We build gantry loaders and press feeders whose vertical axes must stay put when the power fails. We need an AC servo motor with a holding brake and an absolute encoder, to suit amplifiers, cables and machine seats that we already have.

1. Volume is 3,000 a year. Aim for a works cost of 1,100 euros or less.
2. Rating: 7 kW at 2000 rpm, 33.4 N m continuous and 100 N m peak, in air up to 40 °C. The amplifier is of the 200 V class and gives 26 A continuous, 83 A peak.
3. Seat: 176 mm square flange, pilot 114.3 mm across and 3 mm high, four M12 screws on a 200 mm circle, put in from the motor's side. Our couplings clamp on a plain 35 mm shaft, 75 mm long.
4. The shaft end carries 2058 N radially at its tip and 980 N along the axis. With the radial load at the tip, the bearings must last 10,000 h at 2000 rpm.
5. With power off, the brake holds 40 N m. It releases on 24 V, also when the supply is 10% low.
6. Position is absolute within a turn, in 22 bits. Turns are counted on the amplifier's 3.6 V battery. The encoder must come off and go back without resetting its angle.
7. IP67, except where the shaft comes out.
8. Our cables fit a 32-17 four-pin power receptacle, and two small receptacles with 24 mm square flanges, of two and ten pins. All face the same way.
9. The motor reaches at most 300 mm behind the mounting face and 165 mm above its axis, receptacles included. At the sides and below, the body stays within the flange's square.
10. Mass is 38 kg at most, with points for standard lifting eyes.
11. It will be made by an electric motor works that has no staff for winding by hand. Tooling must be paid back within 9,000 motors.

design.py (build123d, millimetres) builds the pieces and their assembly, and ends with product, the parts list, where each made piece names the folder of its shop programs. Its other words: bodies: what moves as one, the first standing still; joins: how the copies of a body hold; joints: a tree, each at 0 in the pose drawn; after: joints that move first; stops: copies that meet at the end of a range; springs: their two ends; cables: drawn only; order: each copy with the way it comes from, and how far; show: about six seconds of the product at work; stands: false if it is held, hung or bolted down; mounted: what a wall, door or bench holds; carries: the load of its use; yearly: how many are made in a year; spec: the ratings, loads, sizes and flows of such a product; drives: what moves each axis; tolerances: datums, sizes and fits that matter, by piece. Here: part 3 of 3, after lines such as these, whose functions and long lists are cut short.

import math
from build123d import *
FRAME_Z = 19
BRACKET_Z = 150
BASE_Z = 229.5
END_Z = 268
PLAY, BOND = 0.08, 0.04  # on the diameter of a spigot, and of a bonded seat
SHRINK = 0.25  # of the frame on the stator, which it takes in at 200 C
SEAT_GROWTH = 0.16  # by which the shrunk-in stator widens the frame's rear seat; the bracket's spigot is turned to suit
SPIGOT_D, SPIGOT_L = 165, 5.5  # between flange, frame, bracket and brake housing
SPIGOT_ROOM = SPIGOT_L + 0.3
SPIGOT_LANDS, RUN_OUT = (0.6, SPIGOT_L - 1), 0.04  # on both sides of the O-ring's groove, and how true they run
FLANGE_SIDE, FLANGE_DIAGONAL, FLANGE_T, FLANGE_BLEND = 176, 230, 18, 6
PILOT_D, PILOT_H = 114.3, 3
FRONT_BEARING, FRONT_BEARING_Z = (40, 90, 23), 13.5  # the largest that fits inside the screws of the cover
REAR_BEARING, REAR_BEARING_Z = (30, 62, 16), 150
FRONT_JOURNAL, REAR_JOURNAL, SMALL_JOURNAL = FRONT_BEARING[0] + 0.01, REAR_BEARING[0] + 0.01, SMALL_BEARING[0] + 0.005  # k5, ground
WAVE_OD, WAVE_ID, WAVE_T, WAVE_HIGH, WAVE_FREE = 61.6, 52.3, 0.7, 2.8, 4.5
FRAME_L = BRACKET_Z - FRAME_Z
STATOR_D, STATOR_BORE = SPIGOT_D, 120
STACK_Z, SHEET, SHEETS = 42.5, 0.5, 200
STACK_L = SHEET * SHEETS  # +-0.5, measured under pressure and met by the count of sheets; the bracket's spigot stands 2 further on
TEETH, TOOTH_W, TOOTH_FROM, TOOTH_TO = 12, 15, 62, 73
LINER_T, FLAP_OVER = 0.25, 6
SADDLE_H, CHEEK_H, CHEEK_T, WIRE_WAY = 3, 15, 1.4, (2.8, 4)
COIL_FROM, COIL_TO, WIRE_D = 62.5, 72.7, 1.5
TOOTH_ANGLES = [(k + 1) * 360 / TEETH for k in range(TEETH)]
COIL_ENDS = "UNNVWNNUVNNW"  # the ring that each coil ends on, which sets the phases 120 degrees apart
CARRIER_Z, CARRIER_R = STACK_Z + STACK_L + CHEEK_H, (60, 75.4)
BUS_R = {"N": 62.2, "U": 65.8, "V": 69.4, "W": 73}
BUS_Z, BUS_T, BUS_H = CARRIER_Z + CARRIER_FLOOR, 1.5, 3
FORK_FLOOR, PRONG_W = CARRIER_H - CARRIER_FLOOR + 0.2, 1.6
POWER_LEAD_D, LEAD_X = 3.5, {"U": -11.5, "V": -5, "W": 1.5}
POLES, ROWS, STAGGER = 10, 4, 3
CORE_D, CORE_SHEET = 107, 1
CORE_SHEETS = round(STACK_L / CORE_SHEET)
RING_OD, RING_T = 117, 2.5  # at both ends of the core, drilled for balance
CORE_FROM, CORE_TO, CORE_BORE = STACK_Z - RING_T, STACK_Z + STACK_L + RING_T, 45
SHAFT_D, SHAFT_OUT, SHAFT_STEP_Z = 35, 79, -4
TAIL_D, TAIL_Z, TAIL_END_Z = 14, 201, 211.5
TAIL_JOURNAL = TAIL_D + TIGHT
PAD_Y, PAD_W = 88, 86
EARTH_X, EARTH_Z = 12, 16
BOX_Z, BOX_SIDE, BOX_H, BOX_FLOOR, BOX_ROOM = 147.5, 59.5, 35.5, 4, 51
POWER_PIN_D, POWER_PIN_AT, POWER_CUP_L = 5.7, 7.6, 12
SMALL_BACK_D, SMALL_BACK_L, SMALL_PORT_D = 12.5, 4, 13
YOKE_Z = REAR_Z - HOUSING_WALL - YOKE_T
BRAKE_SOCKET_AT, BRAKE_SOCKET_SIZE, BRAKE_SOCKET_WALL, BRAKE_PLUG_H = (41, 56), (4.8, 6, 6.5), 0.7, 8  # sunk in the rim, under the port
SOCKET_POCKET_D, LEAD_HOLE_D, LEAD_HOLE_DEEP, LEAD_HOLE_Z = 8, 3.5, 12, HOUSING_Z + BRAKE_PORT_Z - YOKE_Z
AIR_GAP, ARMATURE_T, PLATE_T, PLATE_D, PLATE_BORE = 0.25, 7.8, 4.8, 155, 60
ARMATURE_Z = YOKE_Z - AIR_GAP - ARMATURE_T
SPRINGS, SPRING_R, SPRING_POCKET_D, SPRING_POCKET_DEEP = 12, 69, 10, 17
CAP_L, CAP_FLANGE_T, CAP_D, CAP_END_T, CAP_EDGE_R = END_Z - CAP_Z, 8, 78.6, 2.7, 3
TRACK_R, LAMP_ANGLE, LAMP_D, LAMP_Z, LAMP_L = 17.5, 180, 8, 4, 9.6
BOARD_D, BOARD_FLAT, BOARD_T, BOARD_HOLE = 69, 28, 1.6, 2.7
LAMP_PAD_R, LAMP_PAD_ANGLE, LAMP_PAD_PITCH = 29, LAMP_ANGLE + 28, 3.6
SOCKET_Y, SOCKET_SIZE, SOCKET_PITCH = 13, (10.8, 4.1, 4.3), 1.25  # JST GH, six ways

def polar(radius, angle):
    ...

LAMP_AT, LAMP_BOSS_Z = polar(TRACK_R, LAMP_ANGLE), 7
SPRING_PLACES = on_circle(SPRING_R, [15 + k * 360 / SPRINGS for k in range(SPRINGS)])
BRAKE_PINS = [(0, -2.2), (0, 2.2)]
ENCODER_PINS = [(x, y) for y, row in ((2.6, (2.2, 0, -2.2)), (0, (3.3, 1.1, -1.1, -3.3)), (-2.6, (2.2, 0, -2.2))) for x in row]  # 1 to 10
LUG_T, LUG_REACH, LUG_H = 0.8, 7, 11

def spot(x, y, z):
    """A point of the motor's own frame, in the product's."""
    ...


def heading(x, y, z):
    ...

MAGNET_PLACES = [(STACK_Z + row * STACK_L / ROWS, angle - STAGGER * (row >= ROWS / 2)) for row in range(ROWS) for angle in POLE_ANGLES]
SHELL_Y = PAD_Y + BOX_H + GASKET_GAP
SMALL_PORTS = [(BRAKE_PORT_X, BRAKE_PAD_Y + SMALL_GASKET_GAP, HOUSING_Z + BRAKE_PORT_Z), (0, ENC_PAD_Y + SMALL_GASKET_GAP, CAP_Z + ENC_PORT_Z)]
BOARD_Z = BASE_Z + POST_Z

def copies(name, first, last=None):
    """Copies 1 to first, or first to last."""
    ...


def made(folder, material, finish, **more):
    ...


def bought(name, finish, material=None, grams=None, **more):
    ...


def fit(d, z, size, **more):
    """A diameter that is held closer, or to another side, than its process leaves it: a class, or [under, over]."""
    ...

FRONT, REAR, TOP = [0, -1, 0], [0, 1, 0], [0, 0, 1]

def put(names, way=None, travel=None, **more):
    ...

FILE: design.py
def wire(d, colour, *points):
    return {"d": d, "finish": colour, "through": [["stator", spot(*p), heading(*way)] for p, way in points]}


def threaded(*points):
    """Directions for a lead that starts and ends upright, and runs smoothly through the points between."""
    ways = [tuple(b - a for a, b in zip(before, after)) for before, after in zip(points, points[2:])]
    return zip(points, [(0, 1, 0), *ways, (0, 1, 0)])


def coil_wires():
    """Each coil's sleeved end leaves through its inner cheek, turns round the carrier's rim and is fused in a fork of its ring.

    Each pair of coils is linked across its slot.
    """
    low, high = CARRIER_Z - WIRE_WAY[1] + 0.8, BUS_Z + FORK_FLOOR + 0.8
    for ring, angle in zip(COIL_ENDS, TOOTH_ANGLES):
        turn = [(COIL_FROM + 1, low, -1, 0), (CARRIER_R[0], low, -1, 0), (CARRIER_R[0] - (high - low) / 2, (low + high) / 2, 0, 1),
                (CARRIER_R[0], high, 1, 0), (BUS_R[ring] + BUS_T / 2, high, 1, 0)]
        yield wire(WIRE_D, "copper", *[((*polar(r, angle), z), (*polar(out, angle), up)) for r, z, out, up in turn])
    over = STACK_Z + STACK_L + FLAP_OVER + 4.5
    for angle in TOOTH_ANGLES[::2]:
        yield wire(WIRE_D, "copper", *[((*polar(COIL_FROM + 3, angle + turn), over), (*polar(1, angle + turn + 90), 0)) for turn in (7, 23)])


POWER_PINS = {"A": (1, -1), "B": (1, 1), "C": (-1, 1), "D": (-1, -1)}  # sides in x and z: insert 32-17, its key toward the shaft end
# Each power lead lies in a loop in the box, so that the receptacle lifts 50 mm for soldering: x, y, and z from the box's middle
LEAD_LOOPS = {
    "U": [(-13.5, 102, 20), (-17.5, 111, 14.5), (-21.5, 112, 4), (-22.5, 104.5, -6), (-16, 96.5, -11), (-4.5, 94.5, -11.5), (5, 101.5, -10)],
    "V": [(-7.5, 105.5, 20.5), (-16, 115.5, 14), (-22, 116.5, 2.5), (-21.5, 110, -7.5), (-13.5, 101.5, -11), (-3.5, 98, -6.5), (4.5, 102.5, 4)],
    "W": [(16.5, 108, 14), (22, 115.5, 6.5), (22, 116.5, -6.5), (17, 109.5, -15), (10, 98.5, -13.5), (3, 94, -4.5), (-4.5, 99.5, 5.5)],
    "earth": [(13.5, 107.5, 8.5), (18.5, 112.5, 0.5), (21, 110.5, -9), (18.5, 103.5, -16), (11, 97.5, -18), (1.5, 97, -16), (-6, 103, -11)],
}


def to_cup(lead, pin):
    x, z = POWER_PINS[pin]
    return [*[(u, v, BOX_Z + w) for u, v, w in LEAD_LOOPS[lead]], (x * POWER_PIN_AT, SHELL_Y - POWER_CUP_L + 1, BOX_Z + z * POWER_PIN_AT)]


def phase_lead(phase, colour, pin):
    x, z = LEAD_X[phase], BUS_Z + FORK_FLOOR + POWER_LEAD_D / 2
    fork = (x, math.sqrt(BUS_R[phase] ** 2 - x**2), z)
    return wire(POWER_LEAD_D, colour, (fork, (0, 1, 0)), *threaded((x, PAD_Y - 2, z), *to_cup(phase, pin)))


def earth_lead():
    return wire(POWER_LEAD_D, "green plastic", *threaded((EARTH_X, PAD_Y + LUG_H - 1, BRACKET_Z + EARTH_Z - LUG_REACH), *to_cup("earth", "D")))


BRAKE_LEAD_COILS = {  # x and z from the port's middle
    1: [(-4.5, 75, 1.5), (1, 77, -4.5), (4, 69, -5), (-2.5, 66, -3.5), (-6.5, 72, -1.5)],
    -1: [(-6.5, 74, 1), (-1.5, 77.5, 5.5), (4.5, 72, 5), (6.5, 70.5, -0.5), (4.5, 74.5, -4.5)],
}


def brake_leads(side):
    """One from the coil to the socket in the yoke, and one from the plug to the receptacle, coiled so that this lifts off the port."""
    (x, floor), (port_x, port_y, z) = BRAKE_SOCKET_AT, SMALL_PORTS[0]
    yield wire(1.2, "yellow plastic", *threaded((x, floor - LEAD_HOLE_DEEP + 1, z + side * 0.8), (x, floor + 0.5, z + side * 0.8)))
    plug_top, pin_end = floor + 2 * BRAKE_SOCKET_WALL + BRAKE_PLUG_H, port_y - SMALL_BACK_L - 2
    coil = [(port_x + u, y, z + w) for u, y, w in BRAKE_LEAD_COILS[side]]
    yield wire(1.2, "yellow plastic", *threaded((x, plug_top - 0.5, z + side), *coil, (port_x, pin_end, z + side * BRAKE_PINS[1][1])))


# Colour, pin of the receptacle, and how far the lead rises or dips to cross its neighbours
ENCODER_LEADS = [("red", 8, 0), ("black", 5, 0), ("blue", 1, -0.5), ("white", 2, 0), ("orange", 4, 3), ("green", 10, 0)]


def encoder_leads():
    """5 V, ground, the serial pair, battery and shield, from the plug's six ways to their pins in the receptacle.

    They lie in a loop behind the board, so that the cover comes off far enough to pull the plug.
    """
    x, y, z = SMALL_PORTS[1]
    plug_y, plug_z = SOCKET_Y + 4.2, BOARD_Z + BOARD_T + 2.1
    low, high = plug_z + 4.3, END_Z - CAP_END_T - 1.8
    loop = [((0, plug_y, plug_z), (0, 1, 0)), ((-3, plug_y + 6.5, (plug_z + high) / 2), (-0.3, 0, 1)), ((-5, plug_y, high), (0, -1, 0)), ((-1, -14, high), (0.15, -1, 0)),
            ((1, -18, (low + high) / 2), (0.2, 0, -1)), ((3, -14, low), (0.15, 1, 0))]
    for way, (colour, number, rise) in enumerate(ENCODER_LEADS):
        pin, run = ENCODER_PINS[number - 1], [*loop, ((7, plug_y + 5, low + rise), (0, 1, 0))]
        yield wire(0.9, f"{colour} plastic", *[((u + (2.5 - way) * SOCKET_PITCH, v, w), along) for (u, v, w), along in run],
                   ((x + pin[0], y - SMALL_BACK_L - 2.3, z - pin[1]), (0, 1, 0)))


def lamp_lead(side):
    angle = LAMP_ANGLE + 90
    start = [a + b for a, b in zip(LAMP_AT, polar(LAMP_D / 2 - 0.3, angle))]
    end = [a + b for a, b in zip(polar(LAMP_PAD_R, LAMP_PAD_ANGLE), polar(side * LAMP_PAD_PITCH / 2, LAMP_PAD_ANGLE + 90))]
    return wire(0.8, "red plastic" if side > 0 else "black plastic", ((*start, BASE_Z + 10 - 0.6 * side), (*polar(1, angle), 0)), ((*end, BOARD_Z + 0.3), (0, 0, 1)))


LAMINATIONS, CORE, MAGNETS = copies("Lamination", SHEETS), copies("Rotor lamination", CORE_SHEETS), copies("Magnet", POLES * ROWS)
ROTOR = ["Shaft-1", *CORE, *MAGNETS, "Magnet band-1", *copies("Balance ring", 2), "Front bearing inner-1", "Rear bearing inner-1",
         "Front circlip-1", "Rear circlip-1", "Hub circlip-1", "Key-1", "Brake hub-1", "Brake disc-1", *copies("Lining", 2), "Coupling hub-1",
         "Coupling slider-1", "Encoder shaft-1", *copies("Encoder bearing inner", 2), "Shim-1", "Code hub-1", "Code disc-1", "Counter magnet-1"]
A356, A380, BLACK, PLATED = "aluminium A356", "aluminium A380", "#1b1c1e paint", "zinc steel"
POWER_RECEPTACLE = "box receptacle MS3102A 32-17P, 4 pins with solder cups, 500 V 80 A"

product = {
    "name": "AC servo motor HG-SR702B, 7 kW, with brake and absolute encoder",
    "yearly": 3000,
    "pieces": {
        "Front flange": made("front_flange", A356, "machined aluminium"),  # bare on its face and painted black on its rim
        "Bearing cover": made("bearing_cover", A380, "cast aluminium"),
        "Frame": made("frame", "aluminium 6063-T6", BLACK),
        "Rear bracket": made("rear_bracket", A356, BLACK),
        "Brake housing": made("brake_housing", A356, BLACK),
        "Encoder base": made("encoder_base", A380, BLACK),
        "Encoder cover": made("encoder_cover", A380, "#303235 paint"),
        "Power box": made("power_box", A380, BLACK),
        "Box gasket": made("box_gasket", "rubber NBR", "black rubber"),
        "Lead bush": made("lead_bush", "silicone", "black rubber"),
        "Lamination": made("lamination", "electrical steel M400-50A", "steel"),  # strip that comes with bonding varnish on it
        "Insulator": made("insulator", "PPS-GF40", "#b8a888 plastic"),
        "Ring carrier": made("ring_carrier", "PPS-GF40", "#b8a888 plastic"),
        "Insulating ring": made("insulating_ring", "PET", "white plastic"),  # film that comes with adhesive on it
        "Bus ring U": made("bus_ring_u", "copper", "varnished copper"),
        "Bus ring V": made("bus_ring_v", "copper", "varnished copper"),
        "Bus ring W": made("bus_ring_w", "copper", "varnished copper"),
        "Star ring": made("star_ring", "copper", "varnished copper"),
        "Shaft": made("shaft", "steel C45", "bright steel"),
        "Rotor lamination": made("rotor_lamination", "steel DC01", "steel"),  # with bonding varnish, which also insulates it
        "Balance ring": made("balance_ring", "stainless steel 304", "stainless steel"),
        "Brake yoke": made("brake_yoke", "mild steel S235", PLATED),
        "Armature": made("armature", "mild steel S235", "phosphated steel"),
        "Fixed plate": made("fixed_plate", "mild steel S235", "phosphated steel"),
        "Spacer": made("spacer", "free-cutting steel 11SMnPb30", "steel"),
        "Brake spring": made("brake_spring", "spring steel", "steel"),
        "Brake hub": made("brake_hub", "steel C45", "blackened steel"),
        "Brake disc": made("brake_disc", "mild steel S235", "steel"),
        "Coupling hub": made("coupling_hub", "stainless steel 303", "stainless steel"),
        "Coupling slider": made("coupling_slider", "PPS-GF40", "black plastic"),
        "Encoder shaft": made("encoder_shaft", "stainless steel 303", "stainless steel"),
        "Code hub": made("code_hub", "aluminium 6061-T6", "aluminium"),
        "Encoder board": made("encoder_board", "FR4", "green"),
        "Stator coil": bought("enamelled copper winding wire 1.5 mm, class F, 30 turns", "copper", "copper", 129),
        "Brake coil": bought("enamelled copper winding wire 0.53 mm, 660 turns, 24 V 34 W", "copper", "copper", 450),  # wound on a mandrel; with its resin
        "Slot liner": bought("aramid paper slot liner 0.25 mm, class F", "#efe6c8 plastic", "aramid paper", 2),
        "Magnet": bought("sintered neodymium arc magnet N42UH, epoxy coated", "black plastic", "neodymium", 28),
        "Magnet band": bought("glass-fibre banding tape in resin", "clear", "glass fibre", 27),
        "Lining": bought("resin-bonded friction lining ring 92 x 128 x 1.5, ground, static friction 0.4", "#5a4030 plastic", "friction lining", 18),
        "Front bearing inner": bought("sealed ball bearing 6308-2RS C3 40 x 90 x 23", "bright steel", "bearing steel 100Cr6", 190),
        "Front bearing outer": bought("sealed ball bearing 6308-2RS C3 40 x 90 x 23", "bright steel", "bearing steel 100Cr6", 450),
        "Rear bearing inner": bought("sealed ball bearing 6206-2RS 30 x 62 x 16", "bright steel", "bearing steel 100Cr6", 65),
        "Rear bearing outer": bought("sealed ball bearing 6206-2RS 30 x 62 x 16", "bright steel", "bearing steel 100Cr6", 135),
        "Encoder bearing inner": bought("BEARING 6800", "bright steel"),
        "Encoder bearing outer": bought("BEARING 6800", "bright steel"),
        "Wave washer": bought(f"wave spring washer for bearing 6206, 61.6 x 52.3 x 0.7, free height {WAVE_FREE}, 120 N at {WAVE_HIGH}", "bright steel", "spring steel", 4.6, flexible=True),
        "Front circlip": bought("shaft circlip DIN 471 40 x 1.75, groove 37.5 x 1.85", "blackened spring steel", "spring steel", 6),
        "Rear circlip": bought("shaft circlip DIN 471 30 x 1.5, groove 28.6 x 1.6", "blackened spring steel", "spring steel", 3.2),
        "Hub circlip": bought("shaft circlip DIN 471 28 x 1.5, groove 26.6 x 1.6", "blackened spring steel", "spring steel", 2.9),
        "Key": bought("parallel key DIN6885 A 8 x 7 x 20, steel C45", "bright steel", "steel C45", 8),
        "Encoder dowel": bought("ISO2338 3x10", "bright steel"),
        "Shim": bought("shim washer DIN 988 10 x 16 x 0.3", "bright steel", "spring steel", 0.3),
        "Lip seal": bought("rotary shaft seal 40 x 47 x 4, type G, nbr", "black rubber", "rubber NBR", 4),
        "Housing O-ring": bought("ORING 162x2", "black rubber"),
        "Front O-ring": bought("ORING 87x2", "black rubber"),
        "Bearing O-ring": bought("ORING 62x1.5", "black rubber"),
        "Screw O-ring": bought("ORING 9x1.5", "black rubber"),
        "Base O-ring": bought("ORING 57x2", "black rubber"),
        "Cover O-ring": bought("ORING 70x2", "black rubber"),
        "Code disc": bought("chrome-on-glass code disc 39 x 13 x 1, three vernier tracks, 1024 lines", "clear", "glass", 2.7),
        "Counter magnet": bought("neodymium disc magnet 4 x 2, N35SH, magnetised across its diameter", "nickel", "neodymium", 0.2),
        "Encoder lamp": bought("infrared LED with collimating lens, 850 nm 20 mA", "black plastic", "PC", 1),
        "Board socket": bought("JST GH socket SM06B, 6 ways", "#efe9d8 plastic", "PA6", 0.3),
        "Lead plug": bought("JST GH plug GHR-06V, 6 ways", "white plastic", "PA6", 0.2),
        "Brake socket": bought("keyed wire-to-wire socket, 2 ways at 2 mm, 100 V 3 A, 125 C", "#efe9d8 plastic", "PA6", 0.2),
        "Brake plug": bought("keyed wire-to-wire plug with friction lock, 2 ways at 2 mm, 100 V 3 A, 125 C", "white plastic", "PA6", 0.2),
        "Power receptacle": bought(POWER_RECEPTACLE, "#222324 paint", "aluminium", 80),
        "Power pin": bought(POWER_RECEPTACLE, "silver", "brass", 7),
        "Brake receptacle": bought("receptacle CMV1-R2P, 2 pins, 200 V 5 A", "nickel", "zinc", 14),
        "Encoder receptacle": bought("receptacle CMV1-R10P, 10 pins, 200 V 3 A", "nickel", "zinc", 14),
        "Power gasket": bought("receptacle flange gasket, shell 32, 1 mm", "black rubber", "rubber NBR", 2),
        "Small gasket": bought("receptacle flange gasket 24 x 24, 0.5 mm", "black rubber", "rubber NBR", 0.3),
        "Earth lug": bought("right-angle bare ring terminal 6 mm2, M4", "tin", "copper", 1.5),
        "Rating label": bought("self-adhesive polyester label 28 x 24", "#d8dadb plastic", "PET", 0.2),
        "Encoder label": bought("self-adhesive polyester label 21 x 17", "#d8dadb plastic", "PET", 0.1),
        # Screws without a spring washer go in with thread-locking compound.
        "Flange screw": bought("ISO4762 M8x25", PLATED),
        "Bracket screw": bought("ISO4762 M8x50", PLATED),
        "Housing screw": bought("ISO4762 M8x80", PLATED),
        "Brake screw": bought("ISO4762 M8x20", PLATED),
        "Box screw": bought("ISO4762 M5x16", PLATED),
        "Cover screw": bought("ISO4762 M4x12", PLATED),
        "Power receptacle screw": bought("ISO4762 M4x12", PLATED),
        "Encoder screw": bought("ISO4762 M4x16", PLATED),
        "Plate screw": bought("ISO10642 M5x25", PLATED),
        "Encoder cover screw": bought("ISO7045 M3x16", PLATED),
        "Small receptacle screw": bought("ISO7045 M2.5x6", PLATED),
        "Board screw": bought("ISO7045 M2.5x6", PLATED),
        "Earth screw": bought("ISO7045 M4x8", PLATED),
        "Flat washer": bought("ISO7089 M8", PLATED),
        "Spring washer M8": bought("spring lock washer M8, DIN 7980, square section, 8.1 x 12.7 x 2", PLATED, PLATED, 1),
        "Spring washer M5": bought("spring lock washer M5, DIN 7980, square section, 5.1 x 8.8 x 1.6", PLATED, PLATED, 0.4),
        "Spring washer M4": bought("spring lock washer M4, DIN 7980, square section, 4.1 x 7 x 1.2", PLATED, PLATED, 0.2),
        "Spring washer M3": bought("spring lock washer M3, DIN 7980, square section, 3.1 x 5.6 x 1", PLATED, PLATED, 0.1),
    },
    "bodies": {"stator": ["Front flange-1", "Frame-1"], "rotor": ROTOR, "armature": ["Armature-1"]},
    "joins": [
        *[[sheet, "Frame-1", "press"] for sheet in LAMINATIONS],  # the frame is shrunk over the stack
        *[[sheet, below, "glue"] for sheet, below in zip(LAMINATIONS[1:], LAMINATIONS)],  # self-bonding varnish
        *[[f"Slot liner-{k}", f"Stator coil-{k}", "glue"] for k in range(1, TEETH + 1)],  # varnish
        *[[f"Insulator-{k + end}", f"Stator coil-{k}", "glue"] for k in range(1, TEETH + 1) for end in (0, TEETH)],
        *[[f"Insulator-{k}", LAMINATIONS[0], "glue"] for k in range(1, TEETH + 1)],
        *[[f"Insulator-{k + TEETH}", other, "glue"] for k in range(1, TEETH + 1) for other in (LAMINATIONS[-1], "Ring carrier-1")],
        *[[ring, "Ring carrier-1", "glue"] for ring in ("Bus ring U-1", "Bus ring V-1", "Bus ring W-1", "Star ring-1")],
        ["Insulating ring-1", "Rear bracket-1", "glue"],
        *[[sheet, "Shaft-1", "press"] for sheet in CORE],
        *[[sheet, below, "glue"] for sheet, below in zip(CORE[1:], CORE)],  # self-bonding varnish
        *[[magnet, other, "glue"] for k, magnet in enumerate(MAGNETS) for other in (CORE[(2 * (k // POLES) + 1) * CORE_SHEETS // (2 * ROWS)], "Magnet band-1")],
        *[[ring, "Shaft-1", "press"] for ring in copies("Balance ring", 2)],
        ["Coupling hub-1", "Shaft-1", "press"],
        ["Front bearing outer-1", "Front flange-1", "press"],
        ["Front bearing inner-1", "Shaft-1", "press"],
        ["Rear bearing inner-1", "Shaft-1", "press"],
        ["Lip seal-1", "Bearing cover-1", "press"],
        ["Lead bush-1", "Rear bracket-1", "press"],
        *[[clip, "Shaft-1", "snap"] for clip in ("Front circlip-1", "Rear circlip-1", "Hub circlip-1")],
        *[[lining, "Brake disc-1", "glue"] for lining in copies("Lining", 2)],
        *[[part, "Brake yoke-1", "glue"] for part in ("Brake coil-1", "Brake socket-1")],  # potted
        ["Brake plug-1", "Brake socket-1", "press"],
        ["Encoder dowel-1", "Brake housing-1", "press"],
        *[[ring, "Encoder shaft-1", "press"] for ring in copies("Encoder bearing inner", 2)],
        *[[ring, "Encoder base-1", "glue"] for ring in copies("Encoder bearing outer", 2)],  # bonded under preload
        ["Code hub-1", "Encoder shaft-1", "glue"],
        ["Code disc-1", "Code hub-1", "glue"],  # elastic adhesive, in the bed only; the disc is centred on its tracks before it sets
        ["Encoder lamp-1", "Encoder base-1", "glue"],
        ["Counter magnet-1", "Encoder shaft-1", "glue"],
        ["Board socket-1", "Encoder board-1", "solder"],
        ["Lead plug-1", "Board socket-1", "press"],  # it has a latch
        *[[pin, "Power receptacle-1", "press"] for pin in copies("Power pin", 4)],  # fast in the insert as sold
        *[[label, "Frame-1", "glue"] for label in copies("Rating label", 2)],
        ["Encoder label-1", "Encoder cover-1", "glue"],
    ],
    "joints": [
        {"name": "brake", "type": "slide", "on": "stator", "moves": "armature", "at": spot(0, 0, ARMATURE_Z), "axis": REAR, "range": [0, AIR_GAP]},
        {"name": "shaft", "type": "hinge", "on": "stator", "moves": "rotor", "at": spot(0, 0, FRONT_BEARING_Z), "axis": FRONT, "after": {"brake": AIR_GAP}},
    ],
    "stops": [
        {"joint": "brake", "at": 0, "between": ["Armature-1", "Lining-2"]},
        {"joint": "brake", "at": AIR_GAP, "between": ["Armature-1", "Brake yoke-1"]},
    ],
    "springs": [{"copy": f"Brake spring-{k + 1}", "from": ["armature", spot(x, y, YOKE_Z - AIR_GAP)], "to": ["stator", spot(x, y, YOKE_Z + SPRING_POCKET_DEEP)]}
                for k, (x, y) in enumerate(SPRING_PLACES)],
    "drives": [{"joint": "shaft", "by": ["Stator coil-1", "Magnet-1"], "rated": 33.4, "peak": 100, "speed": 18000, "brake": True}],
    # Motor: 3 x 178 V, 26 A rated and 83 A peak, from the amplifier to pins A, B and C of the power receptacle; 5.5 mm2 ETFE leads, soldered and sleeved
    # at both ends, to bus rings U, V and W; coils in star.
    # Earth: the power receptacle's pin D, 5.5 mm2, to its own screw on the rear bracket.
    # Brake: 24 V, 1.4 A, from a fused supply of its own, through a relay with a varistor, to the brake receptacle; two 0.3 mm2 leads, by a keyed plug, to the coil.
    # Encoder: 5 V, 0.15 A, serial pair and shield, from the amplifier to the encoder receptacle (1 MR, 2 MRR, 5 ground, 8 plus, 10 shield); six wires to the board's socket.
    # Battery: 3.6 V, 10 microamperes, by the same cable and pin 4, to the board's turn counter alone.
    # Lamp: 17 mA from the board, by two leads.
    # Breaker, overload trip, stop circuit, safe torque off and the battery are in the amplifier's cabinet.
    "cables": [
        phase_lead("U", "red plastic", "A"),
        phase_lead("V", "white plastic", "B"),
        phase_lead("W", "black plastic", "C"),
        earth_lead(),
        *coil_wires(),
        *brake_leads(1),
        *brake_leads(-1),
        *encoder_leads(),
        lamp_lead(1),
        lamp_lead(-1),
    ],
    "order": [
        {"group": "stack", "steps": [
            put(LAMINATIONS[0]),
            *[put(sheet, REAR, 2) for sheet in LAMINATIONS[1:]],
            put(copies("Slot liner", TEETH), REAR, STACK_L + FLAP_OVER + 2),
            put(copies("Insulator", TEETH), FRONT, 5),
            put(copies("Insulator", TEETH + 1, 2 * TEETH), REAR, 5),
            put(copies("Stator coil", TEETH), in_place="wound"),  # in layers, with the stack opened out at its hinges
            put("Ring carrier-1", REAR, 10),
            put(["Bus ring U-1", "Bus ring V-1", "Bus ring W-1", "Star ring-1"], REAR, 10)]},  # then the coil ends and the three leads are joined, and all is varnished
        {"group": "rotor core", "steps": [put(CORE[0]), *[put(sheet, REAR, 2) for sheet in CORE[1:]]]},
        {"group": "magnet rotor", "steps": [
            put("Shaft-1"),
            put("Balance ring-1", REAR, 175),
            put("@rotor core", REAR, 175),
            *[put(magnet, heading(*polar(1, angle), 0), 10) for magnet, (_, angle) in zip(MAGNETS, MAGNET_PLACES)],  # magnetised after banding
            put("Balance ring-2", REAR, 75),
            put("Magnet band-1", in_place="wound"),
            put(["Rear bearing inner-1", "Rear bearing outer-1"], REAR, 70),
            put("Rear circlip-1", REAR, 55),
            put("Key-1", TOP, 10),
            put("Coupling hub-1", REAR, 15)]},
        {"group": "sealed cover", "steps": [put("Bearing cover-1"), put("Lip seal-1", REAR, 10), put("Front O-ring-1", REAR, 15)]},
        {"group": "front end", "steps": [
            put("Front flange-1"),
            put(["Front bearing inner-1", "Front bearing outer-1"], FRONT, 40),
            put("Housing O-ring-1", REAR, 20),
            put("@magnet rotor", REAR, 120),
            put("Front circlip-1", FRONT, 95),
            put("@sealed cover", FRONT, 95),
            put(copies("Cover screw", 4), FRONT, 20)]},
        {"group": "bracket", "steps": [
            put("Rear bracket-1"),
            put("Insulating ring-1", FRONT, 30),
            put("Wave washer-1", FRONT, 30),
            put("Bearing O-ring-1", FRONT, 20),
            put("Housing O-ring-2", FRONT, 10),
            put("Lead bush-1", TOP, 15)]},
        {"group": "lined disc", "steps": [put("Brake disc-1"), put("Lining-1", FRONT, 5), put("Lining-2", REAR, 5)]},
        {"group": "brake", "steps": [
            put("Brake yoke-1"),
            put("Brake coil-1", FRONT, 20),
            put("Brake socket-1", TOP, 25),
            put(copies("Brake spring", SPRINGS), FRONT, 20),
            put(copies("Spacer", 3), FRONT, 10),
            put("Armature-1", FRONT, 20),
            put("@lined disc", FRONT, 15),
            put("Fixed plate-1", FRONT, 10),
            put(copies("Plate screw", 3), FRONT, 30)]},
        {"group": "housed brake", "steps": [
            put("Brake housing-1"),
            put(copies("Screw O-ring", 3), FRONT, 50),
            put("@brake", FRONT, 50),
            put(copies("Flat washer", 3), REAR, 10),
            put(copies("Spring washer M8", 11, 13), REAR, 10),
            put(copies("Brake screw", 3), REAR, 25),
            put("Housing O-ring-3", FRONT, 10),
            put("Encoder dowel-1", REAR, 10),
            put("Small gasket-1", TOP, 5),
            put("Brake plug-1", TOP, 35),  # on the receptacle's leads
            put("Brake receptacle-1", TOP, 15),
            put(copies("Small receptacle screw", 4), TOP, 10)]},
        {"group": "fitted board", "steps": [put("Encoder board-1"), put("Board socket-1", REAR, 5)]},
        {"group": "encoder", "steps": [
            put("Encoder base-1"),
            put(["Encoder bearing inner-1", "Encoder bearing outer-1"], REAR, 20),
            put("Encoder shaft-1", FRONT, 25),  # against a sleeve on the inner ring
            put("Shim-1", REAR, 20),
            put(["Encoder bearing inner-2", "Encoder bearing outer-2"], REAR, 20),  # by its inner ring, with the shaft's head on an anvil
            put("Encoder lamp-1", REAR, 20),
            put("Counter magnet-1", REAR, 5),
            put("Code hub-1", REAR, 12),
            put("Code disc-1", REAR, 10),
            put("@fitted board", REAR, 10),
            put(copies("Board screw", 3), REAR, 10),
            put("Base O-ring-1", FRONT, 15),
            put("Cover O-ring-1", REAR, 15)]},
        {"group": "wired cover", "steps": [
            put("Encoder cover-1"),
            put("Small gasket-2", TOP, 5),
            put("Encoder receptacle-1", TOP, 15),
            put(copies("Small receptacle screw", 5, 8), TOP, 10)]},
        put("Frame-1"),
        put("@stack", REAR, 130),  # into the hot frame, with its leads on top
        put("@front end", FRONT, 220),
        put(copies("Spring washer M8", 4), FRONT, 15),
        put(copies("Flange screw", 4), FRONT, 40),
        put("@bracket", REAR, 75),  # the leads go through its bush while it stands off, and are drawn up as it closes
        put(copies("Spring washer M8", 5, 6), REAR, 10),
        put(copies("Bracket screw", 2), REAR, 55),
        put("Brake hub-1", REAR, 45),
        put("Hub circlip-1", REAR, 20),
        put("@housed brake", REAR, 45),  # with 24 V on its coil, so that the disc finds the spline
        put(copies("Spring washer M8", 7, 10), REAR, 15),
        put(copies("Housing screw", 4), REAR, 95),
        put("Coupling slider-1", REAR, 25),
        put("@encoder", REAR, 25),  # its angle to the magnets is stored in it afterwards; dowel and coupling bring it back to that angle
        put(copies("Spring washer M4", 5, 8), REAR, 10),
        put(copies("Encoder screw", 4), REAR, 20),
        put("Lead plug-1", TOP, 8),
        put("@wired cover", REAR, 25),
        put(copies("Spring washer M3", 4), REAR, 25),
        put(copies("Encoder cover screw", 4), REAR, 40),
        put("Earth lug-1", TOP, 10),
        put("Spring washer M4-9", TOP, 10),
        put("Earth screw-1", TOP, 20),
        put("Box gasket-1", TOP, 15),
        put("Power box-1", TOP, 15),
        put(copies("Spring washer M5", 4), TOP, 10),
        put(copies("Box screw", 4), TOP, 20),
        put("Power gasket-1", TOP, 5),
        put(["Power receptacle-1", *copies("Power pin", 4)], TOP, 20),  # the leads are soldered in its cups while it is held over the box
        put(copies("Spring washer M4", 4), TOP, 10),
        put(copies("Power receptacle screw", 4), TOP, 20),
        put("Rating label-1", [-1, 0, 0], 5),
        put("Rating label-2", [1, 0, 0], 5),
        put("Encoder label-1", REAR, 5),
    ],

    "show": [
        {"move": {"brake": AIR_GAP}, "seconds": 0.4},
        {"move": {"shaft": 1080}, "seconds": 2.4},
        {"move": {"shaft": 990}, "seconds": 0.6},
        {"move": {"shaft": 0}, "seconds": 2.2},
        {"move": {"brake": 0}, "seconds": 0.4},
    ],
    "carries": [{"on": ["Shaft-1"], "newtons": 2058}, {"on": ["Shaft-1"], "newtons": 980, "way": REAR}],
    # Limits of pilot and shaft end, and those that keep the shrunk and pressed seats tight when the motor is hot, and its bearings in line
    "tolerances": {
        "Lamination": {"features": [fit(STATOR_D + SHRINK, SHEET / 2, [-0.02, 0.1])]},
        "Frame": {"features": [fit(STATOR_D, FRAME_L / 2, "JS7", position=RUN_OUT), fit(SPIGOT_D, SPIGOT_ROOM / 2, "JS7")]},
        "Front flange": {"features": [fit(PILOT_D, -PILOT_H / 2, [-0.025, 0]), *[fit(SPIGOT_D - PLAY, FRAME_Z + land, "js7") for land in SPIGOT_LANDS]]},
        "Rear bracket": {"features": [fit(SPIGOT_D + SEAT_GROWTH - PLAY, -land, "js7", position=RUN_OUT) for land in SPIGOT_LANDS]},
        "Rotor lamination": {"features": [fit(CORE_BORE, CORE_SHEET / 2, [-0.04, 0.035])]},
        "Balance ring": {"features": [fit(CORE_BORE, RING_T / 2, "JS7")]},
        "Shaft": {"features": [fit(SHAFT_D, -SHAFT_OUT / 2, [0, 0.01]),
                               fit(FRONT_JOURNAL, FRONT_BEARING_Z + FRONT_BEARING[2] / 2, [-0.008, 0.003]),  # k5 on both journals
                               fit(REAR_JOURNAL, REAR_BEARING_Z + REAR_BEARING[2] / 2, [-0.008, 0.001]),
                               fit(TAIL_JOURNAL, (TAIL_Z + TAIL_END_Z) / 2, [0, 0.011])]},
    },
    "stands": False,
    "mounted": ["Front flange-1"],
    "spec": {
        "size": [FLANGE_SIDE, SHAFT_OUT + END_Z, 237],
        "grams": 33000,
        "volts": 200,
        "watts": 7000,
        "ip": 67,
        "mates": [["Front flange-1", "PCD 200"]],
        "loads": [{"on": "Shaft-1", "newtons": 2058, "way": [0, 0, -1], "at": spot(0, 0, -SHAFT_OUT)}, {"joint": "shaft", "newton_metres": 100}],
    },
}
